A contractor that guards remote sites needs a tethered surveillance quadcopter. It must hang over one spot for days and send down colour and thermal pictures. Two people bring it by car and put it together with hand tools. It works outdoors in rain and wind.

The ground winch and its line already exist. The line is 150 m long, 1.2 mm thick and weighs at most 5 g/m. It has a copper pair for both power and data, and a 0.8 mm aramid core. The winch supplies 800 V DC, limited to 2.2 A. Nobody may be able to touch the live line. If it fails, the aircraft must land on its own power. A person beside the aircraft, or one at the ground station, must be able to stop the rotors.

The builder is a small printing and light-machining shop. Its build chamber is 200 x 250 x 330 mm, and it has no budget for moulds.

| Need | Target or limit |
|---|---|
| Yearly volume | 60 |
| Payload, including cameras with their mount, and lifted line | 2.7 kg |
| Mass with cameras, without line | 4.0 kg at most |
| Full thrust of each rotor | 26 N |
| Power in hover | 900 W |
| Pull of the line on the aircraft | 60 N without damage |
| Reserve after loss of the line | 3 minutes |
| Size ready to fly | within a 1.5 m circle, 460 mm high |
| Longest piece when packed | 700 mm |
| Camera view | level to straight down, held upright at 15° of lean |
| Weather protection | IP53 |
| Cost, without cameras and winch | 8,000 dollars |

---

Four rotors at 26 N give 104 N. I count on three load cases: full thrust at each motor, 60 N down the line, and a hard landing, which I take as 3 g.

**Where the arms start**

The plain layout is an X with a hub in the middle. With the motors 460 mm from the centre, a 100 mm hub leaves arms of 410 mm, and 26 N bends each root with 10.7 N m. I prefer an H: a long body with a bulkhead at each end and two arms on each bulkhead. The motor is then 249 mm from its pin, and the root sees 26 x 0.249 = 6.5 N m. The body's length also separates the camera in the nose from the line at the tail.

The rotors stand 680 mm apart across and 620 mm along, so the diagonal is 920 mm. Propellers of 430 mm bring the circle to 1,350 mm. For the same thrust, ideal power goes as one over diameter, so 380 mm propellers would cost 13% more. Propellers of 500 mm would still fit, but torque grows with diameter: 0.85 x 500/430 = 0.99 N m. At 0.048 N m/A that is 20.6 A, too much for a 20 A motor. At 430 mm the peak is 17.7 A. Hovering with cameras and line, at 5.3 kg or 13 N a rotor, takes 0.85 x 13/26 = 0.43 N m. The motor's continuous 0.45 is too thin a margin over an estimate, so the check below asks for larger motors. The motors are direct-drive outrunners with two ball bearings each, and they need no gears.

The body is a rounded tube of phenolic laminate, 100 x 68 mm with a 1.5 mm wall, 504 mm long. A round tube of that width would be 32 mm taller and have no flat for lids or a hatch. The laminate insulates, which suits an 800 V line, and it is sawn from stock. Thrust bends the middle with at most 52 N x 0.31 m = 16 N m. Between hatch and roof openings the remaining edges have about 1.8 x 10^5 mm⁴, so the stress is 16,000 x 34 / 180,000 = 3 MPa, where the laminate bears over 50.

**Arms that come off and mustn't ring**

Packing asks for removable arms. Each is held by an M6 pin, and its inner end is a tongue that rests on a jaw in the bulkhead. The jaw takes 26 x 249/79 = 82 N. One aluminium latch and one screw clamp both tongues of an end. Arms and bulkheads are sintered PA12. There is no money for moulds, and one arm shape serves four corners and one bulkhead both ends, which helps the cost. The arm is 360 mm long, so it is printed leaning at 62° and stands about 320 mm high in the chamber's 330.

Nylon alone would be too soft in twist. I bond an 18 x 15 mm carbon torque tube into each arm. Where the arm turns hollow, 46 mm from the pin, the tube sees 26 x 203 = 5,280 N mm on 296 mm³, or 18 MPa; plies at 45° take over 100. I estimate the twisting mode near 120 Hz, above the rotor's top speed of 100 rev/s. But two blades beat at twice the speed, and meet that mode at 60 rev/s, close under hover's 71. The arm's response there must be worked out, and if it rings, the spar stiffened until the mode lies well above hover's beat of 142 Hz, or 158 at full payload. In run-up the flight controller takes the rotors quickly past the bending modes, near 19 and 36 Hz. The motor leads run inside the tube.

The legs are 9 x 7 mm carbon tubes, screwed into sockets in the bulkheads. At 3 g and 6.6 kg each foot takes 49 N, 176 mm out from its socket: 8,600 N mm on 45 mm³ is 190 MPa, or 380 if only two feet land. Pultruded carbon bears over 600 in bending. The nylon sockets are to be tested at the higher load.

**Power, heat and the live line**

A 16:1 converter turns the line into a bus of 50 V idle and about 44 V in hover. The winch's 2.2 A allows 35 A there. Full throttle asks for more, so a battery shares the peak through its own ideal diode and takes over at once if the line dies. Ten cells of 1.6 Ah hold 59 Wh, or 3.9 minutes at 900 W.

The converter loses 2.5%, about 23 W, and the speed controllers add theirs. Inside a sealed body that heat would stay, so all five sit on a finned aluminium sink that closes a hatch in the belly. A 40 mm fan blows along the fins in a nylon duct. The duct is bonded to the fin tips with 0.6 mm of elastic silicone, because nylon and aluminium grow differently.

The board that receives the line is shut in a nylon tub whose cover comes off only on the bench. The main switch stays on only while a wired loop is closed. The loop runs through a button on the front lid and the contact of a radio stop receiver.

The line's copper must carry no pull. The aramid leaves the jacket below a breakaway plug and is hitched, beside it, to a short core of the aircraft's own. This is tied to a 4 mm steel post in an acetal anchor, while the plug hangs slack. At 60 N, about 2 mm above its seat, the post sees 120 / 6.3 = 19 MPa. Acetal keeps the line off metal that a hand can reach.

The line could leave at the middle, where its pull would not pitch the aircraft. That place belongs to the sink, and the line would hang close behind the camera. I put it 198 mm aft, where its weight works against the turret's. The price is that the rear rotors take (310 + 198)/620 = 82% of any pull.

**Two cameras behind one window**

The turret hangs close under the belly, so that the legs stay short. Its yoke rolls and its cradle tilts, each on a hollow-shaft gimbal motor with an encoder and two bearings. Tilting 0.15 kg with 5 mm of imbalance takes 0.007 N m. With that mass taken 30 mm from the axis, reaching 120°/s in 0.05 s adds 0.15 x 0.03² x 42 = 0.006. Rolling 0.23 kg, taken 35 mm out, needs 0.011 + 0.012 = 0.023. The motors give 0.035 continuously. Yoke and cradle are folded 5052 aluminium, cut by laser.

Both cameras sweep the same band of window. Germanium would blind the colour camera, and thick plastic the thermal one. I therefore stretch 0.05 mm of clear polypropylene film over an open pane and clamp it under a polycarbonate bezel. It is cheap and changed with its pane, but a tool's point goes through it.

**Building and servicing**

Nut strips and lid saddles are bonded into the empty tube first. The tray with its boards slides in from the nose, and the tub from the tail. The sink hangs under its hatch while its leads are connected. Then come bulkheads, arms, legs, battery, lids, turret, belly cover and propellers, and the line is plugged in last. Phase leads have a loop inside, so a bulkhead can be held 100 mm off the tube. The battery is changed through the rear lid.

**Check**

- Volume, 60 a year: met in method; no piece needs a mould.
- Mass, 4.0 kg: missed. My sum of the pieces is about 4.5 kg. Will the buyer accept that, and what the changes below add?
- Payload, 2.7 kg: missed for long hovers. All-up mass is then about 6.6 kg, or 65 N. The thrust of 104 N lifts it, but each rotor needs 0.85 x 16.3/26 = 0.53 N m, over its continuous 0.45. Larger motors must give more than 0.53 N m continuously, and the arms' twisting mode must be checked again with their weight.
- Thrust, 26 N a rotor: to be tested.
- Power in hover, 900 W: missed. With cameras and line the estimate, to be tested, is 44 V x 20 A / 0.975 = 903 W before the weight of the changes. At full payload, at about 4,750 rpm, the shafts alone take 4 x 0.53 x 497 = 1,050 W. Even 500 mm propellers would leave 1,050 x 430/500 = 903 W there, so I ask the buyer: may it draw 1,050 / 0.85 / 0.975 = 1,270 W, and more for the weight of the changes? Whether the winch's 2.2 A still carries that must be checked.
- Line supply: not shown at idle. The converter takes 500 to 800 V, so any tolerance on the winch's 800 V, or a surge, exceeds it. The buyer must state the winch's highest voltage, and the converter must take more.
- Line pull, 60 N: the post's 19 MPa compares with a yield of over 200 for steel, and it presses the acetal with about 10 of the 60 MPa that this bears; the whole path is to be tested. The aircraft cannot hold that pull in the air. With the turret alone, the rear rotors have 52 − 22 = 30 N to spare, which holds 30/0.82 = 37 N. At full payload, counted without the line's own 7 N, they have 52 − 29 = 23 N, which holds 23/0.82 = 28 N. The line's weight comes on top of the winch's pull, so the winch is set to pay out at 15 N, which is 15 + 7 = 22 N at the aircraft. The buyer must confirm that it can, and even that pull is for gusts only: at full payload each rear rotor then gives 14.5 + 9 = 23.5 N and needs 0.77 N m, over its continuous 0.45.
- Reserve, 3 minutes: 3.9 by calculation with cameras and line, but only from a full, new battery; to be tested. Missed at full payload: 1,050 W at the shafts, with some 15% lost in motors and controllers, is about 1,230 W, or 2.9 minutes. Even worn, and charged to 41 V of its full 42, the battery must give more than 1,230 x 3/60 = 62 Wh, with dock and lid to suit.
- Size: met as drawn, 1,350 mm across and 415 mm high over the propeller studs. Room for the parachute must still be found on the roof, below 460 mm and where the battery's lid still opens.
- Packed length: met; the body with its compass boom is 613 mm. Arms, legs and propellers go on with hexagon keys and a spanner.
- Camera view: met for sideways lean, with 20° of roll each way. Missed for lean along the body: tilt runs from 10° up to 90° down, so the level view is lost beyond 10° of nose-down lean, and straight down at any nose-up lean. At 10° up with strong roll, the brow shades part of the zoom lens. Stops, window and brow must allow a tilt from 15° up to 90 + 15 = 105° down.
- Live line out of reach: met by layout; the insulation is to be tested.
- Both stops: to be tested. From the nose, a hand reaches the roof's button through a gap of 250 mm between turning propellers, so the radio stop is the safer one. Each aircraft therefore needs a hand-held transmitter for it, which whoever stands by carries, so that no hand goes in there.
- IP53: to be tested.
- Days aloft, in wind: not shown. The heat of sink, motors and sealed body, the bearings' life and the wind it can hold must be worked out, then tested.
- Cost: not costed; parts and hours must be summed against the 8,000 dollars. Printed nylon, repeated pieces, stock tube and the film window serve it.

One more trade-off: with four rotors, a dead motor brings the aircraft down. That can kill, so it needs a parachute that opens by itself and stops the rotors, to be tested with the line on. Low down it opens too late, so the aircraft flies only over ground that is fenced off.

The model that follows doesn't have the larger motors and battery, the converter for a higher voltage, the wider tilt, the hand-held transmitter and the parachute yet. All of them hold up its release, as do the sums of torque, power, reserve and line pull at the weight they add.

design.py (build123d, millimetres) builds the pieces and their assembly, and ends with product, the parts list, where each made piece names the folder of its shop programs. Its other words: bodies: what moves as one, the first standing still; joins: how the copies of a body hold; joints: a tree, each at 0 in the pose drawn; cables: drawn only; order: each copy with the way it comes from, and how far; show: about six seconds of the product at work; in_place: wound, tied or threaded where it sits; yearly: how many are made in a year; spec: the ratings, loads, sizes and flows of such a product; drives: what moves each axis; tools: tool points with their payload; balances: it walks, flies, swims or balances. Part 1 of 4:

FILE: design.py
"""The nose points to -y."""

import functools
import math
from bisect import bisect
from itertools import accumulate

from build123d import *


# Fuselage tube
TUBE_W, TUBE_H, TUBE_R, TUBE_L = 100, 68, 18, 504
TUBE_WALL = 1.5
TUBE_Z = 338
BELLY_Z, ROOF_Z = TUBE_Z - TUBE_H / 2, TUBE_Z + TUBE_H / 2
FLOOR_Z = BELLY_Z + TUBE_WALL
TUBE_SCREW_IN, TUBE_SCREW_UP, TUBE_SCREW_X = 13, 7, 20  # from the tube's end, above its axis, beside its keel
HATCH_W, HATCH_L, HATCH_R = 44, 210, 4  # opening for the converter and the speed controllers
TRUNK_Y, TRUNK_PLAY = -102, 0.05  # a D-shaped hole places and clocks the payload's socket
VENT_Y, VENT_HOLE, MEMBRANE_D, MEMBRANE_T = -130, 10, 16, 0.3  # membrane vent and static port, in the shelter of the turret's roof
GROMMET_HOLE, THIN_LEAD = 6, 1.2  # grommets grip the leads of tether and fan
STRIP_W, STRIP_T, STRIP_END = 9, 3, 6  # tapped strips behind the thin wall

# Lids in the roof: the front one over the boards' plugs, the rear one over the battery
FRONT_LID_Y, FRONT_OPENING_L, BATTERY_LID_Y, BATTERY_OPENING_L = -70, 164, 106, 128
ROOF_OPENINGS = ((FRONT_LID_Y, FRONT_OPENING_L), (BATTERY_LID_Y, BATTERY_OPENING_L))
ROOF_OPENING, LID_BASE, LID_SEAL, LID_CROWN = (54, 0, 4), (64, 14, 7), (59, 11.5, 5), (24, -5, 4)  # width, reach beyond the opening's ends, corner
LID_RIM, LID_WALL, LID_PLAY, LID_GLAND = 3, 1.6, 0.4, 1.3
LID_H, LID_DEEP, LID_RIB_X = 9, 7, 11  # crown, skirt and ribs keep it stiff on its seal
LID_SCREW_OUT, LID_EAR_X, LID_EAR_D = 7, 35, 10  # two screws beyond each end of the opening, and one in an ear at the middle of each side
SADDLE_W, SADDLE_L, SADDLE_DEEP, SADDLE_INSERT = 8, 24, 9.7, 2.5  # under each ear; its underside and its insert lie so far below the roof
LID_TONGUE_T, LID_TONGUE_H = 3, 12  # stands behind the battery, and keeps it on its plug
CORD_D, CORD_GLAND, CORD_GROOVE = 2, 1.4, 2.5  # sponge cord under the lids and the heat sink
SWITCH_Y, SWITCH_D, SWITCH_HOLE, SWITCH_THREAD, SWITCH_DEEP = -70, 12, 12.4, 12, 23
SWITCH_HEAD, SWITCH_BUTTON, SWITCH_POCKET, SWITCH_TAB_X = 14, 9, 2.5, 2.5
RECEIVER_Y, RECEIVER = -38, (16, 28, 5)

# Screws
M2_CLEAR, M25_CLEAR, M3_CLEAR = 2.4, 2.9, 3.4
INSERT_D, INSERT_L, INSERT_DEEP = 4, 4, 6  # M3 heat-set insert and its hole
TAPPING_CLEAR, TAPPING_PILOT = 2.6, 1.7  # for 2.2 mm thread-forming screws

# Bulkhead; its origin is the middle of the tube's end
BULK_HALF, BULK_TOP, BULK_BOTTOM, BULK_SHELF = 111, 35, -36, -22
BULK_WALL, FLANGE_T, RIB_T = 3, 3, 2
BULK_KNEE, BULK_END_BACK = 50, 10  # the wall follows the arms from the knee outward
FLANGE_MID, FLANGE_END, FLANGE_FLAT = 14, 28, 27  # how far the flanges stand out, and the straight middle
RIB_X, RIB_OUT, GUSSET_X, CHANNEL_RIB_X = 13, 9, 45, 52
BULK_POST_D, BULK_POST_Y = 8, -7
POST_SCREW_X, POST_SCREW_Y, POST_SCREW_Z = 101, -7.5, 24
SPIGOT_L, SPIGOT_WALL, SPIGOT_PLAY = 25, 3.2, 0.3
SEAL_Y, SEAL_CORD, SEAL_GLAND, SEAL_GROOVE = 20.5, 3, 2.1, 3.8  # sponge cord, inboard of the tube's screws
JAW_HALF, JAW_H = 22, 20
SOCKET_X, SOCKET_Z, SOCKET_W, SOCKET_H, SOCKET_OUT, SOCKET_IN, PLUG_L = 35, -13, 14, 8, 9, 6, 11
ELBOW_L = 9  # plug on the socket's inner side
TIE_W, TIE_T, TIE_HEAD, TIE_TAIL = 2.5, 1, 4, [(-9, 1), (-5, 6.5), (5, 8), (17, 5), (25, -0.5), (30, -3)]  # round the front right plug; its tail, as x and z from the plug's middle
CREST_BASE, CREST_TOP, CREST_H, CREST_LAP, CREST_LIP = 43, 24, 6, 8, 2
CREST_SCREWS, CREST_SCREW_Z = (-22.5, -7.5, 7.5, 22.5), 31.5

# Arm; its origin is on its pin
PIN_X, PIN_Y, ARM_Z, SWEEP, ARM_L = 94, 273, 342, 8.5, 249
ARM_ROWS = [  # along the arm, half thickness, underside, top, fullness
    (-72, 5.2, -7.2, 7.4, 3.2), (-48, 6.5, -9, 9, 2.8), (-22, 8, -15.5, 14, 2.6), (0, 9.3, -22, 19, 2.8), (22, 10.4, -23, 20, 3),
    (67, 11.8, -22.5, 17, 2.7), (148, 11.5, -17.5, 11.5, 2.7), (192, 12, -14, 12, 3), (210, 14.5, -13, 13.5, 3.5), (226, 19, -12.3, 15.5, 4.2), (246, 23.8, -11.5, 14, 5)]
ARM_WALL, HOLLOW_FROM, HOLLOW_TO = 1.8, 46, 186
SPAR_D, SPAR_BORE, SPAR_L, SPAR_SEAT = 18, 15, 196, 18.3  # carbon torque tube, which keeps the arm's twisting mode above the rotor's speeds
SPAR_FROM, SPAR_Z, SPAR_RISE, SPAR_LEAD_IN = 24, -10.5, 4, 0.5  # its root end; it slants, and so slides in over the cup's floor
ARM_LEAN = 62  # the arm fits the powder bed on its diagonal
TONGUE_FROM, TONGUE_T, TONGUE_H = -86, 9, 13
ROOT_D, ROOT_LOW, ROOT_HIGH, ROOT_PLAY = 13, -23.5, 20.5, 0.4
CUP_D, CUP_BORE, CUP_BOTTOM, CUP_FLOOR, CUP_FOOT, CUP_BEVEL = 49, 44.5, -12.5, -6, 35, 6
CUP_SCREW_T, CUP_VENT, VENT_R = 5, 5.5, 13.5  # floor under the motor's screws; vents under its air inlets
SLEEVE_D, SLEEVE_HOLE, MOTOR_WASHER_D, MOTOR_WASHER_H = 6, 6.3, 9, 0.8  # the motor's screws clamp metal sleeves, and not the nylon
CUP_RIM = ((-30, 16), (0, 11.5), (25, -1))  # the rim falls toward the tip
LUG_X, LUG_T, LUG_W, LUG_LOW, LUG_FORK, LUG_NECK = 219, 7, 11, -30, 3, 5
LEAD_X, LEAD_HOLE, LEAD_RISE, LEAD_ELBOW = 11.5, 7, 2.7, 2.5  # the motor leads pass under the can's rim, and leave under the root
PIN_D, PIN_PITCH, PIN_HEAD_D, PIN_HEAD_H, PIN_CHAMFER = 6, 1, 11, 2, 0.5
PIN_HOLE, PIN_KEY, PIN_KEY_DEEP = 6.1, 3, 3.5
PIN_BITE, PIN_THREAD, PIN_PILOT, PIN_PLAY = 8, 10, 5, 0.05  # the pin screws into the bush, and draws the root up to its cheek
BUSH_D, BUSH_HOLE, BUSH_CHAMFER, BUSH_THREAD = 9, 9.1, 0.3, 12
LATCH_HALF, LATCH_H, LATCH_OUT, LATCH_LAND = 20, 14, 17, 7
LATCH_DRAW = 0.6  # the latch stands this far off its land, so that its screw presses it on the tongues
LATCH_PLATE = (16, 12)  # tapped, behind the bulkhead's wall

# Legs
LEG_D, LEG_BORE, LEG_L, LEG_SOCKET_D, LEG_SOCKET_BORE, LEG_SOCKET_L, LEG_SOCKET_CAP = 9, 7, 410, 14, 9.3, 78, 6
LEG_TOP, LEG_FOOT = (97, -261, 295), (263, -319, 0)
TIP_H, TIP_R, TIP_SHANK, TIP_PLAY, TIP_CHAMFER = 3, 1.5, 12, 0.3, 0.5
LEG_PLUG_L = 10  # tapped, for the screw that holds the leg in its socket

# Rotor: a 3520 outrunner, with four M3 on a 25 mm circle in its base
MOTOR_D, MOTOR_H, MOTOR_BASE_H, MOTOR_CAP_H, MOTOR_PCD, MOTOR_SHAFT = 42, 44, 5, 4, 25, 5
STATOR_D, STATOR_H, STATOR_Z, STATOR_BORE, CAN_WALL = 35, 20, 12, 14, 1.2
MOTOR_BEARING_D, MOTOR_BEARING_H, MOTOR_POST_H, MOTOR_STUB = 11, 5, 36, 3
ADAPTER_D, ADAPTER_H, ADAPTER_PCD, ADAPTER_CHAMFER = 22, 10, 15, 0.5
ADAPTER_FOOT, ADAPTER_TAPER = 20, 4
STUD_D, STUD_PITCH, STUD_L, STUD_THREAD = 6, 1, 25, 15
ADAPTER_BORE, ADAPTER_BORE_L = MOTOR_SHAFT + 0.04, MOTOR_STUB + 1  # centres the adapter on the motor's shaft
ADAPTER_SINK_D, ADAPTER_SINK_H = 4.8, 2.7  # for the screws' heads
DRIVE_PIN_D, DRIVE_PIN_L, DRIVE_PINS = 3, 16, ((-6, 0), (6, 0))  # for the propeller's two side holes, 12 apart
DRIVE_PIN_SEAT = 3.1  # the pins are bonded, so that they leave no stress in the flange
HUB_D, HUB_H, PROP_D, PROP_PITCH = 25, 12, 430, 147
BLADE_ROWS = [(9, 15, 8), (28, 22, 5), (60, 38, 3.8), (95, 41, 3.2), (135, 34, 2.4), (175, 24, 1.7), (203, 14, 1.1), (PROP_D / 2, 6, 0.8)]  # radius, chord, thickness
BLADE_STEEPEST, PROP_POSE = 26, 22
WASHER_D, WASHER_H, SEALING_H = 18, 1.6, 1

# Keel: heat sink with converter, speed controllers and fan; tether anchor; belly cover
SINK_Y, SINK_W, SINK_L, SINK_H, SINK_BASE = 53, 66, 238, 19, 4
FINS, FIN_T, FIN_PITCH = 10, 1.2, 4.6
SINK_SEAL, KEEL_STRIP_Y = (60.6, 229, 5), 1  # the cord runs round the hatch and its screws
CONVERTER_Y, CONVERTER_W, CONVERTER_L, CONVERTER_H, PAD_T = 101, 35.5, 111, 9.4, 0.5
CONVERTER_END, TERMINAL_L, TERMINAL_H = 8.5, 8, 8  # its screw terminals stand this far from each end
CONVERTER_SCREWS = [(x, y) for x in (-3 * FIN_PITCH, 3 * FIN_PITCH) for y in (-36, 36)]
ESC_X, ESC_YS, ESC_W, ESC_L, ESC_T = 10.75, (-28, 21), 20, 44, 5
DUCT_END, DUCT_WALL, DUCT_PLAY, DUCT_COLLAR = 150, 1.2, 0.2, 5  # shuts the fins in, so that the fan's air runs along them
DUCT_BOND = 0.6  # elastic bond line between the fins' tips and the duct's floor, which lets nylon and aluminium move on each other
FAN_Y, FAN_W, FAN_T, FAN_PITCH, FAN_BORE, FAN_HUB, FAN_SINK, FAN_LEAD_Y = -23, 40, 15, 32, 37.4, 22, 3, -71
FAN_Z = BELLY_Z - SINK_H - DUCT_BOND - DUCT_WALL - DUCT_COLLAR
GRILLE_SLOTS, GRILLE_PITCH, GRILLE_SLOT = 6, 6.6, (40, 4.6)  # the fan's inlet in the belly cover's floor
TETHER_Y, TETHER_END_Z, TETHER_PLUG_Z, TETHER_PLUG_H, TETHER_SOCKET_H = 198, 0.6, 79, 7, 23
CORE_D, CORE_OUT, CORE_LOW, CORE_HIGH = 0.8, 4.5, 60, 150  # the aramid cores leave their jackets at these heights, and carry the pull past the inline connector, aft of it
HITCH_D, HITCH_L = 2.2, 6  # the tether's core ends in a spliced eye, which is hitched over a stopper knot in the aircraft's
BIGHT_OUT, BIGHT_STRAIGHT, BIGHT_TURN = 12, 4, 22  # slack in the lead over the socket; it stands aft, turned clear of the core
ANCHOR_Y, ANCHOR_H, ANCHOR_PITCH, ANCHOR_R = 187, 17, 32, 4
ANCHOR_OUTLINE = [(-21, -11), (21, -11), (21, 6), (9, 21), (-9, 21), (-21, 6)]
ANCHOR_POCKET, ANCHOR_POCKET_Y, ANCHOR_POCKET_H = (14, 25), 5, 6  # room for the aramid's knot
ANCHOR_POST_D, ANCHOR_POST_L, ANCHOR_POST_DEEP, ANCHOR_EXIT = 4, 14, 14.5, 2.5
COVER_T, COVER_BEND, COVER_Z = 1.5, 8, 261
COVER_FLOOR = (-50, 4)
COVER_SIDE = [(-68, 283), (-56, 312), (-40, 327), (126, 340), (144, 329), (116, 305)]  # y and z, from the floor's front round to the arch
COVER_ARCH, COVER_CORNER = (48, 295), 7
COVER_SCREW_Y, COVER_SCREW_PITCH, COVER_SCREW_Z = 66, 96, 327

# Mast
MAST_Z, MAST_FROM, MAST_TO = 388, -315, -150
FOOT_Y, FOOT_W, FOOT_L, FOOT_H, FOOT_WALL, FOOT_NOSE = -118, 34, 60, 18, 2, -180
HEAD_Y, HEAD_W, HEAD_L, HEAD_H, HEAD_Z, HEAD_WALL, HEAD_EDGE, HEAD_NECK, HEAD_LID = -320, 24, 22, 23, 371, 1.6, 4, 10, 3.8
BOOM_SEAT, MAST_WAY = 9.4, 6.5  # the ways pass the plugs of the leads
ANTENNA_Y, ANTENNA_W, ANTENNA_H = -125, 25, 6
RADOME_W, RADOME_WALL = 31, 1.2

# Turret; its origin is on the tilt axis, in the middle of the drum
TURRET_Y, TURRET_Z = -193, 229
DRUM_R, DRUM_HALF, SHELL_WALL = 48, 37, 2
SHELL_HALF, SHELL_FRONT, SHELL_SIDE, SHELL_BACK, SHELL_TOP, SHELL_LOW = 54.5, -37, 44, 116, 72.5, -21
CAP_R, CAP_END, CAP_EDGE, BROW_R, SHOULDER = 47.5, -60, 6, 10, 5
CHEEK_TOP, CHEEK_SCREW_Z, CHEEK_PITCH = 127, 120, 50
BACK_T, BACK_LIP, BACK_PAD, BACK_VENT_Z = 2.5, 3, 6, -7
PAYLOAD_FLANGE, PAYLOAD_BODY, PAYLOAD_NOSE, PAYLOAD_H, PAYLOAD_LIP = 22, 16, 11, 9, 1.2  # plug and socket, which mate as the turret is hung
PAYLOAD_FLAT, PAYLOAD_CORNER, PAYLOAD_PLAY, PAYLOAD_FLOAT = 6, 2, 0.15, 0.5  # their bodies' flat, the plug's play in the shell, and its nose's in the socket
BACK_SCREWS = [(x, z) for x in (-48.5, 48.5) for z in (SHELL_LOW + 6, SHELL_TOP - 6)]
GASKET_T, GASKET_SQUEEZE, WINDOW_T, BEZEL_T, WINDOW_R, OPENING_R = 1, 0.35, 0.5, 1.5, 6, 3
FILM_T = 0.05  # thin enough to pass the thermal camera's long-wave infrared
WINDOW_SEAT = DRUM_R + GASKET_T - GASKET_SQUEEZE
FILM_SEAT = WINDOW_SEAT + WINDOW_T
BEZEL_SEAT = FILM_SEAT + FILM_T
WINDOW_START, WINDOW_TAIL, OPENING_START, OPENING_TAIL, OPENING_HALF = 38.5, 32, 30, 24, 29.5  # degrees above level; length past the drum
WINDOW_SCREW_X, WINDOW_SCREW_ANGLES, WINDOW_SCREW_TAIL, WINDOW_PILOT = 33.3, range(28, -101, -32), 24, 5.2
BAR_SCREW_X, BAR_SCREW_ANGLE, BAR_SCREW_TAIL = 11, (WINDOW_START + OPENING_START) / 2, (WINDOW_TAIL + OPENING_TAIL) / 2  # in the bezel's brow and tail

# Gimbal
ROLL_RANGE, TILT_RANGE, OVERTRAVEL = 20, (-10, 90), 5
ROLL_X = -15  # the roll axis passes through the centre of mass of all that it turns
GIMBAL_MOTOR_D, GIMBAL_MOTOR_H, GIMBAL_BASE_H, GIMBAL_PCD, GIMBAL_BORE = 35, 16, 5, 16, 6
LEAD_BUSH_HOLE, LEAD_BUSH_BORE, LEAD_BUSH_PLAY, LEAD_BUSH_FLANGE = 7, 5, 0.2, (10, 1)
CAMERA_X = -1  # one camera lies over the other, so that both look through the window's middle at any roll
ZOOM_Z, ZOOM_W, ZOOM_H, ZOOM_L, ZOOM_LENS_D = 5, 41.5, 32, 58, 28
ZOOM_SCREWS = [(CAMERA_X + x, y) for x in (-10, 10) for y in (-7, 7)]
ZOOM_SOCKET, ZOOM_SOCKET_Y = (4, 8, 10), 20
THERMAL_Y, THERMAL_Z, THERMAL_W, THERMAL_L, THERMAL_LENS = 2, -23, 22, 22, 18
THERMAL_SCREWS = [(CAMERA_X, THERMAL_Y + y) for y in (-6, 6)]
GYRO_X, GYRO_W, GYRO_H = -19.5, 14, 3
CRADLE_T, CRADLE_LEFT, CRADLE_RIGHT, CRADLE_W = 2, -31, 13, 24
CRADLE_TOP, CRADLE_FLOOR = ZOOM_Z + ZOOM_H / 2, THERMAL_Z - THERMAL_W / 2
YOKE_SLOT, YOKE_SLOT_Z = (15, 6), -28
YOKE_T, YOKE_W, YOKE_BACK, YOKE_EAR = 3, 26, 45, 10
YOKE_LEFT, YOKE_RIGHT = CRADLE_LEFT - GIMBAL_MOTOR_H - YOKE_T, ROLL_X + 32
PLATE_T, PLATE_Y = 2, YOKE_BACK + YOKE_T + GIMBAL_MOTOR_H
POST_X, POST_AF = 18, 5.5
POST_Z = (YOKE_W / 2 + POST_AF / 2 + POST_X * math.sin(math.radians(ROLL_RANGE + OVERTRAVEL))) / math.cos(math.radians(ROLL_RANGE + OVERTRAVEL))
STOP_ANGLE = sum(TILT_RANGE) / 2  # one post, so far above level toward the tail, stops the cradle both ways
STOP_R = (CRADLE_W / 2 + POST_AF / 2) / math.sin(math.radians(90 + TILT_RANGE[0] - OVERTRAVEL - STOP_ANGLE))
ISOLATOR_D, ISOLATOR_H, ISOLATOR_STUD, ISOLATOR_NUT = 9, 9, 5, 4.5
ISOLATORS = [(x, z) for x in (-38, 26) for z in (-3, 40)]
PLATE_WAY, PLATE_WAY_Z = (22, 10, 4), 33
DRIVER_Z, DRIVER_W, DRIVER_PITCH, DRIVER_BOSS = 25, 38, 30.5, 7

# Equipment tray
TRAY_T, TRAY_R = 2, 3
TRAY_STEPS = [(36, -249, -216), (88, -216, 36), (64, 36, 169)]  # width, from, to: the tongue for the front bulkhead, the boards' deck, the battery's
STANDOFF_L, STANDOFF_X, STANDOFF_YS = 20, 26.5, (-100, -57, 60, 163)  # the first pair holds the tray until the keel is on
TRAY_Z = FLOOR_Z + STANDOFF_L
DECK_Z = TRAY_Z + TRAY_T
BOARD_T, BOARD_R, SPACER_L, UNDER_GAP = 1.6, 3, 5, 3
BAY_Y, BAY_W, BAY_L, BAY_HOLES = -186, 74, 60, (64, 50)  # the encoder lies over the tray's nose, the modem under it
PILOT_Y, PILOT_W, PILOT_HOLES = -130, 48, (39, 39)
POWER_Y, POWER_W, POWER_L, POWER_HOLES = -62, 80, 80, (70, 70)
WELL_Y, SIDE_WAY_X = 3, 34  # openings by which the keel's leads come up, and the modem's go down
TRAY_WINDOWS = [(0, BAY_Y, 46, 44), (0, PILOT_Y, 26, 32), (-SIDE_WAY_X, PILOT_Y, 9, 16), (SIDE_WAY_X, PILOT_Y, 9, 16), (0, POWER_Y - 14, 50, 34), (0, POWER_Y + 20, 40, 22), (0, WELL_Y, 66, 46), (0, 100, 38, 100)]
BATTERY_Y, BATTERY_W, BATTERY_L, BATTERY_H, BATTERY_PLAY, BATTERY_SLIDE = 37, 52, 116, 33, 0.5, 9  # its socket's end; it is laid in, and slid onto its plug
CUSHION, CUSHION_Y, CUSHION_T, CUSHION_SQUEEZE = (20, 40), 130, 5, 1.3
DOCK_H, DOCK_WALL, DOCK_FLOOR, DOCK_SEAT, DOCK_END, DOCK_EAR, DOCK_SKIN = 26, 2, 4, 2, 4, 10, 1.2
BATTERY_Z = DECK_Z + DOCK_FLOOR + BATTERY_H / 2
XT60, XT60_FLANGE, XT60_REACH, XT60_POLE = (16, 8), (22, 13, 1.5), 7, 3.6
POWER_PORTS = {"converter": (10, 23), "battery": (-10, 23), "front left": (-23, 23), "front right": (23, 23), "rear left": (-23, 10), "rear right": (23, 10),  # all under the roof's opening
               "turret": (-22.5, 34.5), "fan": (22.5, 35), "modem": (-23, -36), "encoder": (-13, -36), "stop": (0, -36), "pilot": (18, -36)}
PILOT_PORTS = {"power": (6, 20), "rear": (-6, 20), "front": (6, -20), "link": (-6, -20), "antenna": (20, 0), "compass": (-20, 0)}

# Tether board, in a covered tub that keeps the live line from the fuselage and from fingers
TUB_Y, TUB_Z, TUB_H, TUB_WALL, TUB_PLAY, TUB_RUNNER_X, TUB_RUNNER_L = 202, 311, 16, 1.6, 0.6, 27, 46
TUB_BOSS_D, TUB_BOSS_H, TUB_PILOT, TUB_PILOT_DEEP = 6.5, 6.5, 2.2, 5.5
TUB_FOOT_Y, TUB_FOOT_TOP = 10, 3  # a boss in each runner takes a screw through the belly
TUB_WAYS, TUB_WAY_W, TUB_WAY_Z = {"data": -22, "converter": 15}, 2.2, 10.5  # notches in front, under the tray, for the data lead and the converter's two
HOOD_TOP, HOOD_WALL, HOOD_LIP, HOOD_PLAY = 43, 1.4, 1.2, 0.3
HOOD_POST_D, HOOD_WELL_D, HOOD_SEAT = 8.4, 6, 3  # the board's screws clamp the cover's four hollow posts
LINE_W, LINE_L, LINE_HOLES, LINE_WAY = 66, 58, (58, 50), 4.3
TETHER_PORTS, TETHER_POLE = {"line": (6, 22), "converter": (0, -23), "data": (-28, 11)}, 3.81

LOW = (Align.CENTER, Align.CENTER, Align.MIN)
HIGH = (Align.CENTER, Align.CENTER, Align.MAX)
ALONG_X, ALONG_Y = (0, 90, 0), (-90, 0, 0)
ARM_NEST = Rot(0, 0, 90) * Rot(0, -ARM_LEAN, 0)
LEG_WAY = (Vector(LEG_FOOT) - Vector(LEG_TOP)).normalized()
LEG_END = Vector(LEG_FOOT) - LEG_WAY * (TIP_H + ((LEG_D / 2 - TIP_R) * math.hypot(LEG_WAY.X, LEG_WAY.Y) + TIP_R * (1 + LEG_WAY.Z)) / -LEG_WAY.Z)
NOSE = Vector(0, -TUBE_L / 2, TUBE_Z)
PIN_AT = Vector(PIN_X, -PIN_Y, ARM_Z) - NOSE
PIN_SPAN = BULK_TOP - BULK_SHELF + FLANGE_T
CHEEK_T = BULK_TOP - PIN_AT.Z - ROOT_HIGH
LEG_DEEP = LEG_L - (LEG_END - Vector(LEG_TOP)).length


def sin(degrees):
    return math.sin(math.radians(degrees))


def cos(degrees):
    return math.cos(math.radians(degrees))


def tan(degrees):
    return math.tan(math.radians(degrees))


def corners(pitch, y=0):
    """Four places on a rectangle about (0, y)."""
    return [(sx * pitch[0] / 2, y + sy * pitch[1] / 2) for sx in (-1, 1) for sy in (-1, 1)]


def circle_of(pcd, start=45):
    return [(pcd / 2 * cos(start + 90 * k), pcd / 2 * sin(start + 90 * k)) for k in range(4)]


def facing(point, way, x=None):
    """A place whose z axis points along way: a screw's head looks that way."""
    return Location(Plane(origin=Vector(point), x_dir=x, z_dir=Vector(way)))


def across(y):
    """The plane at y, in which a sketch has x and z; it looks toward -y."""
    return Plane.XZ.offset(-y)


def tongue_face(x, side):
    """Where an arm tongue's outer (-1) or inner (1) face lies, x beside the bulkhead's middle."""
    return PIN_AT.Y + (PIN_X - x) * tan(SWEEP) + side * TONGUE_T / 2 / cos(SWEEP)


# ---------------------------------------------------------------- airframe

def keel_screws():
    """(x, y) of the heat sink's screws: four go into nut strips, and six into the tray's standoffs."""
    return [(s * STANDOFF_X, y) for y in (KEEL_STRIP_Y - CHEEK_PITCH / 2, KEEL_STRIP_Y + CHEEK_PITCH / 2, *STANDOFF_YS[1:]) for s in (-1, 1)]


def belly_screws():
    """(x, y) of the screws that go straight through the belly: two into the tray's first standoffs, and two into the tub."""
    return [(s * x, y) for x, y in ((STANDOFF_X, STANDOFF_YS[0]), (TUB_RUNNER_X, TUB_Y + TUB_FOOT_Y)) for s in (-1, 1)]


def lid_screws(length, y=0):
    return corners((ANCHOR_PITCH, length + 2 * LID_SCREW_OUT), y) + [(s * LID_EAR_X, y) for s in (-1, 1)]


def sized(outline, length):
    """(width, length, radius) of an outline of the lid whose opening has this length."""
    width, beyond, radius = outline
    return width, length + 2 * beyond, radius


def payload_body(play):
    """The D-shaped body of the payload's plug and socket, or its hole; the flat lies aft, as that of the plug's nose does."""
    with BuildSketch() as body:
        Circle(PAYLOAD_BODY / 2 + play)
        with Locations((0, PAYLOAD_FLAT + play)):
            Rectangle(PAYLOAD_BODY, PAYLOAD_BODY, align=(Align.CENTER, Align.MIN), mode=Mode.SUBTRACT)
        fillet(body.vertices().group_by(Axis.Y)[-1], PAYLOAD_CORNER + play)
    return body.sketch


def tube_holes():
    """Screw holes of the fuselage: those in its belly and its roof as (x, y), those in each side as (y, z)."""
    ends = (TUBE_SCREW_IN - TUBE_L / 2, TUBE_L / 2 - TUBE_SCREW_IN)
    belly = [(s * TUBE_SCREW_X, y) for y in ends for s in (-1, 1)] + keel_screws() + belly_screws() + [(s * ANCHOR_PITCH / 2, ANCHOR_Y) for s in (-1, 1)]
    side = [(y, TUBE_SCREW_UP) for y in ends] + [(TURRET_Y + y, TURRET_Z + CHEEK_SCREW_Z - TUBE_Z) for y in cheek_screws()]
    side += [(COVER_SCREW_Y + s * COVER_SCREW_PITCH / 2, COVER_SCREW_Z - TUBE_Z) for s in (-1, 1)]
    return belly, [hole for y, length in ROOF_OPENINGS for hole in lid_screws(length, y)], side


def make_fuselage_tube():
    belly, roof, side = tube_holes()
    with BuildPart() as tube:
        with BuildSketch(Plane.XZ):
            RectangleRounded(TUBE_W, TUBE_H, TUBE_R)
            RectangleRounded(TUBE_W - 2 * TUBE_WALL, TUBE_H - 2 * TUBE_WALL, TUBE_R - TUBE_WALL, mode=Mode.SUBTRACT)
        extrude(amount=TUBE_L / 2, both=True)
        with BuildSketch():
            with Locations((0, SINK_Y)):
                RectangleRounded(HATCH_W, HATCH_L, HATCH_R)
            with Locations((0, TETHER_Y), (0, FAN_LEAD_Y)):
                Circle(GROMMET_HOLE / 2)
            with Locations((0, TRUNK_Y)):
                add(payload_body(TRUNK_PLAY))
            with Locations((0, VENT_Y)):
                Circle(VENT_HOLE / 2)
            with Locations(*belly):
                Circle(M3_CLEAR / 2)
        extrude(amount=-TUBE_H, mode=Mode.SUBTRACT)
        with BuildSketch():
            for y, length in ROOF_OPENINGS:
                with Locations((0, y)):
                    RectangleRounded(*sized(ROOF_OPENING, length))
            with Locations(*roof):
                Circle(M3_CLEAR / 2)
        extrude(amount=TUBE_H, mode=Mode.SUBTRACT)
        with BuildSketch(Plane.YZ):
            with Locations(*side):
                Circle(M3_CLEAR / 2)
        extrude(amount=TUBE_W, both=True, mode=Mode.SUBTRACT)
    return tube.part


def nut_strip(pitch):
    with BuildPart() as strip:
        with BuildSketch():
            RectangleRounded(pitch + 2 * STRIP_END, STRIP_W, 2)
            with GridLocations(pitch, 0, 2, 1):
                Circle(3 / 2, mode=Mode.SUBTRACT)  # M3
        extrude(amount=STRIP_T)
    return strip.part


def make_turret_nut_strip():
    """It serves the keel too."""
    return nut_strip(CHEEK_PITCH)


def make_cover_nut_strip():
    return nut_strip(COVER_SCREW_PITCH)


def make_anchor_nut_strip():
    """It serves the lids too."""
    return nut_strip(ANCHOR_PITCH)


def make_lid_saddle():
    """Bonded under the tube's shoulder, for the screw in a lid's ear; its hole is blind, and lets no water in. Its origin is level with the roof."""
    with BuildPart() as saddle:
        with BuildSketch(Plane.XZ):
            with Locations((-LID_EAR_X, -TUBE_H / 2)):
                add(tube_section(TUBE_WALL))
            Rectangle(SADDLE_W, SADDLE_DEEP, align=(Align.CENTER, Align.MAX), mode=Mode.INTERSECT)
        extrude(amount=SADDLE_L / 2, both=True)
        Cylinder(INSERT_D / 2, SADDLE_INSERT + INSERT_DEEP, align=HIGH, mode=Mode.SUBTRACT)
    return saddle.part


def make_vent():
    """Stuck over its hole from inside."""
    with BuildPart() as vent:
        Cylinder(MEMBRANE_D / 2, MEMBRANE_T, align=LOW)
    return vent.part


def spigot_seats(out):
    """The four tube screws of a bulkhead, out beyond the tube's inner face."""
    sides = [facing((s * (TUBE_W / 2 - TUBE_WALL + out), TUBE_SCREW_IN, TUBE_SCREW_UP), (s, 0, 0)) for s in (-1, 1)]
    return sides + [facing((s * TUBE_SCREW_X, TUBE_SCREW_IN, TUBE_WALL - TUBE_H / 2 - out), (0, 0, -1)) for s in (-1, 1)]


def tube_section(inset):
    """The tube's outline, inset from its outer face."""
    with BuildSketch() as section:
        RectangleRounded(TUBE_W - 2 * inset, TUBE_H - 2 * inset, TUBE_R - inset)
    return section.sketch


def cord(outline, diameter):
    """A round cord laid along an outline."""
    with BuildPart() as seal:
        path = outline.wire()
        with BuildSketch(Plane(path @ 0, z_dir=path % 0)):
            Circle(diameter / 2)
        sweep(path=path)
    return seal.part


def rounded(size, out=0):
    """A rectangle of (width, length, radius), grown by out all round."""
    width, length, radius = size
    with BuildSketch() as outline:
        RectangleRounded(width + 2 * out, length + 2 * out, radius + out)
    return outline.sketch


def cord_groove(size):
    with BuildSketch() as groove:
        add(rounded(size, CORD_GROOVE / 2))
        add(rounded(size, -CORD_GROOVE / 2), mode=Mode.SUBTRACT)
    return groove.sketch


def leg_sockets():
    """The mouths of a bulkhead's two leg sockets; z runs up each."""
    return [facing((s * LEG_TOP[0], LEG_TOP[1] - NOSE.Y, LEG_TOP[2] - NOSE.Z), (-s * LEG_WAY.X, -LEG_WAY.Y, -LEG_WAY.Z)) for s in (-1, 1)]


def post_screws():
    return [facing((s * POST_SCREW_X, POST_SCREW_Y, POST_SCREW_Z), (0, 1, 0)) for s in (-1, 1)]


def make_bulkhead_seal():
    return cord(across(SEAL_Y) * tube_section(TUBE_WALL + SEAL_GLAND / 2), SEAL_CORD)


def make_bulkhead():
    back = [(-BULK_HALF, -BULK_END_BACK), (-BULK_KNEE, 0), (BULK_KNEE, 0), (BULK_HALF, -BULK_END_BACK)]
    edge = [(BULK_HALF, -FLANGE_END), (FLANGE_FLAT, -FLANGE_MID), (-FLANGE_FLAT, -FLANGE_MID), (-BULK_HALF, -FLANGE_END)]
    pins = [(s * PIN_X, PIN_AT.Y) for s in (-1, 1)]
    inner = TUBE_WALL + SPIGOT_PLAY
    land = tongue_face(LATCH_LAND, -1) + LATCH_DRAW
    with BuildPart() as bulkhead:
        with BuildSketch(Plane.XY.offset(BULK_BOTTOM)):  # wall
            Polygon(*[(x, y - BULK_WALL) for x, y in back], *back[::-1], align=None)
        extrude(amount=BULK_TOP - BULK_BOTTOM)
        with BuildSketch(*[Plane.XY.offset(z) for z in (BULK_BOTTOM, BULK_SHELF - FLANGE_T, BULK_TOP - FLANGE_T)]):  # three flanges
            Polygon(*edge[::-1], *back[::-1], align=None)
        extrude(amount=FLANGE_T)
        with BuildSketch(Plane.XY.offset(BULK_BOTTOM)):  # posts behind the pins
            with Locations(*[(s * PIN_X, BULK_POST_Y) for s in (-1, 1)]):
                Circle(BULK_POST_D / 2)
        extrude(amount=BULK_TOP - BULK_BOTTOM)
        with BuildSketch(Plane.XY.offset(BULK_TOP)):  # cheeks that hold the arm roots
            with Locations(*pins):
                Circle(ROOT_D / 2 + 2)
        extrude(amount=-CHEEK_T)
        with BuildSketch(Plane.XY.offset(BULK_SHELF - FLANGE_T)):
            with Locations(*pins):
                Circle(ROOT_D / 2)
        extrude(amount=PIN_AT.Z + ROOT_LOW - 2 * ROOT_PLAY - BULK_SHELF + FLANGE_T)
        with Locations(*[(s * (BULK_HALF - RIB_T / 2), -FLANGE_END, BULK_TOP) for s in (-1, 1)]):  # end ribs over the arms
            Box(RIB_T, FLANGE_END - BULK_END_BACK - 1, BULK_TOP - PIN_AT.Z - ROOT_HIGH - 1, align=(Align.CENTER, Align.MIN, Align.MAX))
        with Locations(*[(s * (BULK_HALF - RIB_T / 2), -FLANGE_END + 1, BULK_BOTTOM) for s in (-1, 1)]):  # end ribs that close the lower channel
            Box(RIB_T, FLANGE_END - BULK_END_BACK - 2, BULK_SHELF - BULK_BOTTOM, align=(Align.CENTER, Align.MIN, Align.MIN))
        with Locations(*[(s * CHANNEL_RIB_X, -1, BULK_BOTTOM) for s in (-1, 1)]):  # ribs in it
            Box(RIB_T, RIB_OUT, BULK_SHELF - BULK_BOTTOM, align=(Align.CENTER, Align.MAX, Align.MIN))
        with BuildSketch(Plane.XZ):  # ribs in the middle
            with Locations((-RIB_X, BULK_SHELF), (RIB_X, BULK_SHELF)):
                Rectangle(RIB_T, BULK_TOP - BULK_SHELF, align=(Align.CENTER, Align.MIN))
            with Locations((0, BULK_BOTTOM)):
                Rectangle(RIB_T, BULK_TOP - BULK_BOTTOM, align=(Align.CENTER, Align.MIN))
        extrude(amount=RIB_OUT)
        with BuildSketch(*[Plane.YZ.offset(s * GUSSET_X) for s in (-1, 1)]):
            Polygon((-1, BULK_TOP - 1), (-FLANGE_MID, BULK_TOP - 1), (-FLANGE_MID, BULK_TOP - 6), (-1, BULK_TOP - 20), align=None)
        extrude(amount=RIB_T / 2, both=True)
        with Locations((0, 0, CREST_SCREW_Z)):  # bar for the crest's screws
            Box(2 * FLANGE_FLAT, FLANGE_MID, 2 * (BULK_TOP - CREST_SCREW_Z), align=(Align.CENTER, Align.MAX, Align.CENTER))
        with Locations((0, 0, PIN_AT.Z)):  # jaws for the arms' tongues
            Box(2 * JAW_HALF, -land, JAW_H, align=(Align.CENTER, Align.MAX, Align.CENTER))
        with BuildSketch(Plane.XY.offset(PIN_AT.Z - TONGUE_H / 2)):  # the tongues rest on the lower jaw, which takes the thrust
            Polygon((LATCH_LAND, -FLANGE_END), (JAW_HALF + 1, -FLANGE_END), (JAW_HALF + 1, tongue_face(JAW_HALF + 1, 1)), (LATCH_LAND, tongue_face(LATCH_LAND, 1)), align=None)
            mirror(about=Plane.YZ)
        extrude(amount=TONGUE_H + 2 * ROOT_PLAY, dir=(0, 0, 1), mode=Mode.SUBTRACT)
        with BuildSketch(Plane.XZ):  # spigot
            add(tube_section(inner))
            add(tube_section(inner + SPIGOT_WALL), mode=Mode.SUBTRACT)
        extrude(amount=-SPIGOT_L)
        chamfer(bulkhead.faces().sort_by(Axis.Y)[-1].outer_wire().edges(), 1)
        with BuildSketch(across(SEAL_Y)):  # groove for the seal
            add(tube_section(TUBE_WALL))
            add(tube_section(TUBE_WALL + SEAL_GLAND), mode=Mode.SUBTRACT)
        extrude(amount=SEAL_GROOVE / 2, both=True, mode=Mode.SUBTRACT)
        with Locations(*spigot_seats(-SPIGOT_PLAY)):  # pads, ramped so that the tube's wall springs over them
            Cylinder(INSERT_D + 0.5, INSERT_DEEP + 1, align=HIGH)
            Cone(INSERT_D + 0.5, INSERT_D - 0.5, SPIGOT_PLAY, align=LOW)
        with Locations(*spigot_seats(0)):
            Cylinder(INSERT_D / 2, INSERT_DEEP, align=HIGH, mode=Mode.SUBTRACT)
        with Locations((0, 0, TRAY_Z + TRAY_T / 2 - TUBE_Z)):  # slot for the tray's tongue
            Box(TRAY_STEPS[0][0] + 6, 10, TRAY_T + 5, align=(Align.CENTER, Align.MIN, Align.CENTER))
        with BuildSketch(Plane.YZ):
            with Locations((0, TRAY_Z + TRAY_T / 2 - TUBE_Z)):
                half, floor = TRAY_T / 2 + 0.3, TUBE_L / 2 + TRAY_STEPS[0][1] - 1
                Polygon((floor, -half), (7.5, -half), (10, -half - 1.2), (10, half + 1.2), (7.5, half), (floor, half), align=None)
        extrude(amount=TRAY_STEPS[0][0] / 2 + 0.5, both=True, mode=Mode.SUBTRACT)
        with Locations(*leg_sockets()):
            Cylinder(LEG_SOCKET_D / 2, LEG_SOCKET_L, align=LOW)
            with Locations((0, 0, LEG_SOCKET_L)):
                Cone(LEG_SOCKET_D / 2, 3.5, LEG_SOCKET_CAP, align=LOW)
                Cylinder(M3_CLEAR / 2, LEG_SOCKET_L / 2, mode=Mode.SUBTRACT)
                with Locations((0, 0, LEG_SOCKET_CAP)):
                    Cylinder(3.3, 10, align=LOW, mode=Mode.SUBTRACT)  # room for the screw's head
            Cylinder(LEG_SOCKET_BORE / 2, LEG_DEEP, align=LOW, mode=Mode.SUBTRACT)
            Cone(LEG_SOCKET_BORE / 2 + 0.6, LEG_SOCKET_BORE / 2, 0.6, align=LOW, mode=Mode.SUBTRACT)
        with Locations(*[(x, y, BULK_TOP) for x, y in pins]):
            Cylinder(PIN_HOLE / 2, CHEEK_T, align=HIGH, mode=Mode.SUBTRACT)
            Cylinder(PIN_PILOT / 2, PIN_SPAN, align=HIGH, mode=Mode.SUBTRACT)
        with Locations(*post_screws()):
            Cylinder(2.4, 6, align=HIGH)
            Cylinder(TAPPING_PILOT / 2, 5, align=HIGH, mode=Mode.SUBTRACT)
        with BuildSketch(Plane.XY.offset(BULK_SHELF - FLANGE_T)):  # notches for the motor leads
            with Locations(*[(s * (PIN_X + LEAD_X * cos(SWEEP)), PIN_AT.Y - LEAD_X * sin(SWEEP) - 4) for s in (-1, 1)]):
                SlotCenterToCenter(8, LEAD_HOLE, rotation=90)
        extrude(amount=FLANGE_T, mode=Mode.SUBTRACT)
        with Locations((-SOCKET_X, 0, SOCKET_Z), (SOCKET_X, 0, SOCKET_Z)):
            Box(SOCKET_W + 0.5, 2 * BULK_WALL, SOCKET_H + 0.5, mode=Mode.SUBTRACT)
        with BuildSketch(Plane.XZ):  # rim round the latch's nut plate
            with Locations((0, PIN_AT.Z)):
                add(rounded((*LATCH_PLATE, 2), 1.8))
                add(rounded((*LATCH_PLATE, 2), 0.3), mode=Mode.SUBTRACT)
        extrude(amount=-STRIP_T / 2)
        with Locations((0, 0, PIN_AT.Z)):
            Cylinder(M3_CLEAR / 2, 2 * LATCH_OUT, rotation=ALONG_Y, mode=Mode.SUBTRACT)
        with Locations(*[facing((x, -FLANGE_MID, CREST_SCREW_Z), (0, -1, 0)) for x in CREST_SCREWS]):
            Cylinder(TAPPING_PILOT / 2, 7, align=HIGH, mode=Mode.SUBTRACT)
    return bulkhead.part


def make_crest():
    """Rain cap over the joint of bulkhead and tube."""
    with BuildPart() as crest:
        with BuildSketch(across(CREST_LAP)):
            Polygon((-CREST_BASE, BULK_TOP), (CREST_BASE, BULK_TOP), (CREST_BASE, BULK_TOP + 1), (CREST_TOP, BULK_TOP + CREST_H), (-CREST_TOP, BULK_TOP + CREST_H), (-CREST_BASE, BULK_TOP + 1), align=None)
        extrude(amount=CREST_LAP + FLANGE_MID + CREST_LIP)
        chamfer(crest.edges().filter_by(Axis.X).group_by(Axis.Z)[-1], 1.5)
        with Locations((0, (CREST_LAP - FLANGE_MID - CREST_LIP) / 2, BULK_TOP)):
            Box(2 * CREST_TOP - 4, CREST_LAP + FLANGE_MID - 4, CREST_H - 2, align=LOW, mode=Mode.SUBTRACT)
        with BuildSketch(across(-FLANGE_MID)):
            with Locations((0, CREST_SCREW_Z + 0.5)):
                RectangleRounded(2 * FLANGE_FLAT - 1, 9, 2)
            with Locations(*[(x, CREST_SCREW_Z) for x in CREST_SCREWS]):
                Circle(TAPPING_CLEAR / 2, mode=Mode.SUBTRACT)
        extrude(amount=CREST_LIP)
    return crest.part


def oval(x, half, low, high, fullness):
    """An arm's section at x; fullness 2 is an ellipse, 4 nearly square."""
    mid, edges = (low + high) / 2, []
    for rise in (high - mid, low - mid):
        turns = [k * math.pi / 400 for k in range(401)]
        fine = [Vector(x, half * math.copysign(abs(math.cos(t)) ** (2 / fullness), math.cos(t)), mid + rise * (math.sin(t) ** (2 / fullness) if 0 < k < 400 else 0)) for k, t in enumerate(turns)]
        run = [0, *accumulate((b - a).length for a, b in zip(fine, fine[1:]))]
        spots = [(bisect(run, s := run[-1] * k / 12) - 1, s) for k in range(1, 12)]
        points = [fine[0], *(fine[i] + (fine[i + 1] - fine[i]) * ((s - run[i]) / (run[i + 1] - run[i])) for i, s in spots), fine[-1]]
        ways = [Vector(0, 0, way * math.copysign(run[-1] / 12, rise)) for way in (1, -1)]
        edges.append(Edge.make_spline(points, ways, parameters=list(range(13)), scale=False))
    return Face(Wire(edges))


def faired(rows, x):
    """The row at x, on curves that pass through the given rows and never overshoot them."""
    rates = [[(v - u) / (b[0] - a[0]) for u, v in zip(a, b)] for a, b in zip(rows, rows[1:])]
    slopes = [rates[0], *([2 * p * q / (p + q) if p * q > 0 else 0 for p, q in zip(a, b)] for a, b in zip(rates, rates[1:])), rates[-1]]
    k = min(bisect([r[0] for r in rows], x), len(rows) - 1) - 1
    h = rows[k + 1][0] - rows[k][0]
    t = (x - rows[k][0]) / h
    return [(1 + 2 * t) * (1 - t) ** 2 * a + t * (1 - t) ** 2 * h * p + t * t * (3 - 2 * t) * b + t * t * (t - 1) * h * q for a, b, p, q in zip(rows[k], rows[k + 1], slopes[k], slopes[k + 1])]


def arm_sections(start, end, count, wall=0):
    rows = [faired(ARM_ROWS, start + (end - start) * k / (count - 1)) for k in range(count)]
    return [oval(x, half - wall, low + wall, high - wall, fullness) for x, half, low, high, fullness in rows]

def arm_lug():
    """The forked lug under a motor cup: two round fingers on a waisted neck."""
    root = CUP_BOTTOM + 3
    with BuildPart() as lug:
        with BuildSketch(Plane.XZ):
            Polygon((-LUG_NECK / 2, LUG_LOW + LUG_T), (LUG_NECK / 2, LUG_LOW + LUG_T), (LUG_NECK / 2, CUP_BOTTOM - 4), (LUG_T / 2 + 1, CUP_BOTTOM), (LUG_T / 2 + 1, root),
                    (-LUG_T - 2, root), (-LUG_NECK / 2, CUP_BOTTOM - 4), align=None)
            with Locations((0, LUG_LOW + LUG_T)):
                Ellipse(LUG_T / 2, LUG_T)
        extrude(amount=LUG_W / 2, both=True)
        with BuildSketch(Plane.YZ) as fork:
            with Locations((0, LUG_LOW)):
                Rectangle(LUG_W, root - LUG_LOW, align=(Align.CENTER, Align.MIN))
                SlotOverall(4 * LUG_FORK, LUG_FORK, rotation=90, mode=Mode.SUBTRACT)
            fillet(fork.vertices().group_by(Axis.Y)[0], 1.5)
        extrude(amount=2 * LUG_T, both=True, mode=Mode.INTERSECT)
    return lug.part


def spar_place():
    """The spar's root end in the arm; z runs along it toward the motor."""
    return facing((SPAR_FROM, 0, SPAR_Z), (cos(SPAR_RISE), 0, sin(SPAR_RISE)), (0, 1, 0))


def make_arm_spar():
    with BuildPart() as spar:
        Cylinder(SPAR_D / 2, SPAR_L, align=LOW)
        chamfer(spar.edges().filter_by(GeomType.CIRCLE), SPAR_LEAD_IN)
        Cylinder(SPAR_BORE / 2, SPAR_L, align=LOW, mode=Mode.SUBTRACT)
    return spar.part


def make_arm():
    """One arm serves all four corners. It is drawn along x, and then leant as it lies in the powder bed."""
    rim = [(ARM_L + x, z) for x, z in CUP_RIM]
    with BuildPart() as arm:
        with BuildSketch(Plane.XZ) as cup:  # motor cup
            with Locations((ARM_L, CUP_BOTTOM)):
                Polygon((0, 0), (CUP_FOOT / 2, 0), (CUP_D / 2, CUP_BEVEL), (CUP_D / 2, CUP_D), (0, CUP_D), align=None)
            fillet(cup.vertices().group_by(Axis.Y)[1], 3)
        revolve(axis=Axis((ARM_L, 0, 0), (0, 0, 1)))
        loft(arm_sections(ARM_ROWS[0][0], ARM_ROWS[-1][0], 28))
        with BuildSketch(Plane.XZ):
            with BuildLine():
                ThreePointArc(*rim)
                Polyline(rim[-1], (rim[-1][0], CUP_D), (rim[0][0], CUP_D), rim[0])
            make_face()
        extrude(amount=CUP_D, both=True, mode=Mode.SUBTRACT)
        with BuildSketch(Plane.YZ.offset(TONGUE_FROM)):  # tongue under the latch
            RectangleRounded(TONGUE_T, TONGUE_H, 2)
        extrude(amount=ARM_ROWS[0][0] - TONGUE_FROM + 4)
        with Locations((LUG_X, 0)):
            add(arm_lug())
        loft(arm_sections(HOLLOW_FROM, HOLLOW_TO, 11, ARM_WALL), mode=Mode.SUBTRACT)
        with Locations(spar_place()):  # the spar is bonded into the solid root and neck, against a shoulder
            Cylinder(SPAR_SEAT / 2, ARM_L + CUP_D, align=LOW, mode=Mode.SUBTRACT)
            Cone(LEAD_HOLE / 2, SPAR_BORE / 2, SPAR_FROM - LEAD_X, align=HIGH, mode=Mode.SUBTRACT)
        with Locations((0, 0, ROOT_LOW)):  # boss for the bush
            Cylinder(ROOT_D / 2, ROOT_HIGH - ROOT_LOW, align=LOW)
            Cylinder(BUSH_HOLE / 2, ROOT_HIGH - ROOT_LOW, align=LOW, mode=Mode.SUBTRACT)
        with Locations((ARM_L, 0, CUP_FLOOR)):
            Cylinder(CUP_BORE / 2, MOTOR_H, align=LOW, mode=Mode.SUBTRACT)
            Cylinder(MOTOR_BEARING_D / 2, MOTOR_H, mode=Mode.SUBTRACT)  # clears the shaft's clip, and drains the cup
            with Locations(*circle_of(MOTOR_PCD)):
                Cylinder(SLEEVE_HOLE / 2, MOTOR_H, mode=Mode.SUBTRACT)
                with Locations((0, 0, -CUP_SCREW_T)):
                    Cylinder(MOTOR_WASHER_D / 2 + 0.3, 10, align=HIGH, mode=Mode.SUBTRACT)
            with PolarLocations(VENT_R, 3, -90, 270):
                Cylinder(CUP_VENT / 2, MOTOR_H, mode=Mode.SUBTRACT)
        with Locations((LEAD_X, 0, ROOT_LOW - 1)):  # way for the leads
            Cylinder(LEAD_HOLE / 2, SPAR_Z - ROOT_LOW + 1, align=LOW, mode=Mode.SUBTRACT)
        with Locations((LEAD_X + LEAD_ELBOW, 0, SPAR_Z - LEAD_ELBOW)):  # room for their bend
            Sphere(2 * LEAD_ELBOW, mode=Mode.SUBTRACT)
    with BuildPart() as leant:
        add(arm.part.transform_shape(Plane(ARM_NEST).reverse_transform))
    return leant.part


def make_arm_bush():
    with BuildPart() as bush:
        Cylinder(BUSH_D / 2, ROOT_HIGH - ROOT_LOW, align=LOW)
        chamfer(bush.edges().filter_by(GeomType.CIRCLE), BUSH_CHAMFER)
        Cylinder(PIN_PILOT / 2, ROOT_HIGH - ROOT_LOW, align=LOW, mode=Mode.SUBTRACT)
        with Locations((0, 0, ROOT_HIGH - ROOT_LOW)):
            Cylinder(PIN_D / 2, BUSH_THREAD, align=HIGH, mode=Mode.SUBTRACT)  # M6
    return bush.part


def make_arm_pin():
    """Screwed in from above with a hexagon key, and locked by a nylon patch on its thread; its pilot runs through the bush into the lower cheek."""
    with BuildPart() as pin:
        Cylinder(PIN_HEAD_D / 2, PIN_HEAD_H, align=LOW)
        Cylinder(PIN_D / 2, CHEEK_T + PIN_BITE, align=HIGH)  # M6 at its end; the patch is left undrawn
        chamfer(pin.edges().group_by(Axis.Z)[0], PIN_CHAMFER)
        Cylinder((PIN_PILOT - PIN_PLAY) / 2, PIN_SPAN, align=HIGH)
        chamfer([pin.edges().group_by(Axis.Z)[k][0] for k in (0, -1)], PIN_CHAMFER)
        with BuildSketch(Plane.XY.offset(PIN_HEAD_H)):
            RegularPolygon(PIN_KEY / 2, 6, major_radius=False)
        extrude(amount=-PIN_KEY_DEEP, mode=Mode.SUBTRACT)
    return pin.part


def latch_outline():
    with BuildSketch() as outline:
        Polygon((-LATCH_HALF, -LATCH_OUT), (LATCH_HALF, -LATCH_OUT), *[(x, tongue_face(abs(x), -1)) for x in (LATCH_HALF, LATCH_LAND, -LATCH_LAND, -LATCH_HALF)], align=None)
        fillet(outline.vertices().group_by(Axis.Y)[0], 1.5)
    return outline.sketch


def make_latch():
    """Bar that clamps the tongues of both arms into the bulkhead's jaws."""
    with BuildPart() as latch:
        extrude(latch_outline(), amount=LATCH_H / 2, both=True)
        Cylinder(M3_CLEAR / 2, 3 * LATCH_OUT, rotation=ALONG_Y, mode=Mode.SUBTRACT)
    return latch.part


def make_latch_plate():
    """Takes the latch's screw, so that the nylon between the two is only pressed."""
    with BuildPart() as plate:
        with BuildSketch():
            RectangleRounded(*LATCH_PLATE, 2)
            Circle(3 / 2, mode=Mode.SUBTRACT)  # M3
        extrude(amount=STRIP_T)
    return plate.part


def carbon_rod(length):
    with BuildPart() as rod:
        with BuildSketch():
            Circle(LEG_D / 2)
            Circle(LEG_BORE / 2, mode=Mode.SUBTRACT)
        extrude(amount=length)
    return rod.part


def make_leg():
    return carbon_rod(LEG_L)


def make_leg_tip():
    with BuildPart() as tip:
        Cylinder(LEG_D / 2, TIP_H, align=HIGH)
        fillet(tip.edges().group_by(Axis.Z)[0], TIP_R)
        Cylinder((LEG_BORE - TIP_PLAY) / 2, TIP_SHANK, align=LOW)
        chamfer(tip.edges().group_by(Axis.Z)[-1], TIP_CHAMFER)
    return tip.part


def make_leg_plug():
    with BuildPart() as plug:
        Cylinder((LEG_BORE - TIP_PLAY) / 2, LEG_PLUG_L, align=HIGH)
        chamfer(plug.edges().group_by(Axis.Z)[0], TIP_CHAMFER)
        Cylinder(3 / 2, LEG_PLUG_L, align=HIGH, mode=Mode.SUBTRACT)  # M3
    return plug.part


# ---------------------------------------------------------------- rotors

def make_motor_base():
    with BuildPart() as base:
        Cylinder(MOTOR_D / 2 - 1, MOTOR_BASE_H, align=LOW)
        with PolarLocations(VENT_R, 3, -90, 270):
            Cylinder(3.5, MOTOR_BASE_H, align=LOW, mode=Mode.SUBTRACT)  # air inlets
        Cylinder(STATOR_BORE / 2, MOTOR_POST_H, align=LOW)
        Cylinder(MOTOR_BEARING_D / 2 - 1, MOTOR_POST_H, align=LOW, mode=Mode.SUBTRACT)
        with Locations((0, 0, 0), (0, 0, MOTOR_POST_H - MOTOR_BEARING_H)):
            Cylinder(MOTOR_BEARING_D / 2, MOTOR_BEARING_H, align=LOW, mode=Mode.SUBTRACT)
        with Locations(*circle_of(MOTOR_PCD)):
            Cylinder(3 / 2, MOTOR_BASE_H, align=LOW, mode=Mode.SUBTRACT)
    return base.part


def wound_stator(diameter, bore, height, coil):
    """Twelve teeth with their coils, standing on z = 0."""
    with BuildPart() as stator:
        with BuildSketch():
            Circle(diameter / 2)
            Circle(diameter / 2 - 1, mode=Mode.SUBTRACT)
            with PolarLocations(diameter / 2, 12, 15):
                Rectangle(4, 1.6, mode=Mode.SUBTRACT)
            Circle(diameter / 2 * 0.6)
            Circle(bore / 2, mode=Mode.SUBTRACT)
        extrude(amount=height)
        with BuildSketch(*[Plane.YZ.rotated((0, 0, 30 * k)).offset(diameter / 2 * 0.56) for k in range(12)]):
            with Locations((0, height / 2)):
                SlotOverall(height + 2 * coil, diameter * 0.14, rotation=90)
        extrude(amount=diameter / 2 * 0.44 - 0.8)
    return stator.part


def make_motor_stator():
    return wound_stator(STATOR_D, STATOR_BORE, STATOR_H, 3)


def make_motor_bearing():
    with BuildPart() as bearing:
        Cylinder(MOTOR_BEARING_D / 2, MOTOR_BEARING_H, align=LOW)
        Cylinder(MOTOR_SHAFT / 2 + 0.02, MOTOR_BEARING_H, align=LOW, mode=Mode.SUBTRACT)
        with BuildSketch(Plane.XY, Plane.XY.offset(MOTOR_BEARING_H)):  # shields
            Circle(MOTOR_BEARING_D / 2 - 0.9)
            Circle(MOTOR_SHAFT / 2 + 0.9, mode=Mode.SUBTRACT)
        extrude(amount=0.3, both=True, mode=Mode.SUBTRACT)
    return bearing.part


def make_motor_can():
    with BuildPart() as can:
        with BuildSketch(Plane.XY.offset(MOTOR_BASE_H + 1)):
            Circle(MOTOR_D / 2)
            Circle(MOTOR_D / 2 - CAN_WALL, mode=Mode.SUBTRACT)
        extrude(amount=MOTOR_H - MOTOR_CAP_H - MOTOR_BASE_H - 1)
        with BuildSketch(Plane.XY.offset(STATOR_Z - 1)):  # fourteen magnets
            Circle(MOTOR_D / 2 - CAN_WALL / 2)
            Circle(STATOR_D / 2 + 0.3, mode=Mode.SUBTRACT)
            with PolarLocations(STATOR_D / 2 + 1, 14):
                Rectangle(4, 1.8, mode=Mode.SUBTRACT)
        extrude(amount=STATOR_H + 2)
    return can.part


def make_motor_cap():
    with BuildPart() as cap:
        with Locations((0, 0, MOTOR_H)):
            Cylinder(MOTOR_D / 2, MOTOR_CAP_H, align=HIGH)
            chamfer(cap.edges().group_by(Axis.Z)[-1], 0.8)
            Cylinder(ADAPTER_D / 2, MOTOR_CAP_H + 1, align=HIGH)
            Cylinder(MOTOR_SHAFT / 2 + 1, MOTOR_H - MOTOR_POST_H - 0.1, align=HIGH)
            Cylinder(MOTOR_SHAFT / 2, MOTOR_H, align=HIGH, mode=Mode.SUBTRACT)
            with PolarLocations(MOTOR_D / 2 - 5.5, 6):
                Cylinder(3.3, MOTOR_CAP_H, align=HIGH, mode=Mode.SUBTRACT)  # air outlets
            with Locations(*circle_of(ADAPTER_PCD)):
                Cylinder(2.5 / 2, MOTOR_CAP_H + 1, align=HIGH, mode=Mode.SUBTRACT)
    return cap.part


def make_motor_shaft():
    with BuildPart() as shaft:
        with Locations((0, 0, -2.5)):
            Cylinder(MOTOR_SHAFT / 2, MOTOR_H + MOTOR_STUB + 2.5, align=LOW)
        chamfer(shaft.edges().filter_by(GeomType.CIRCLE), 0.4)
        with Locations((0, 0, -0.1)):
            Cylinder(MOTOR_SHAFT / 2 + 1.5, 0.7, align=HIGH)  # circlip
    return shaft.part
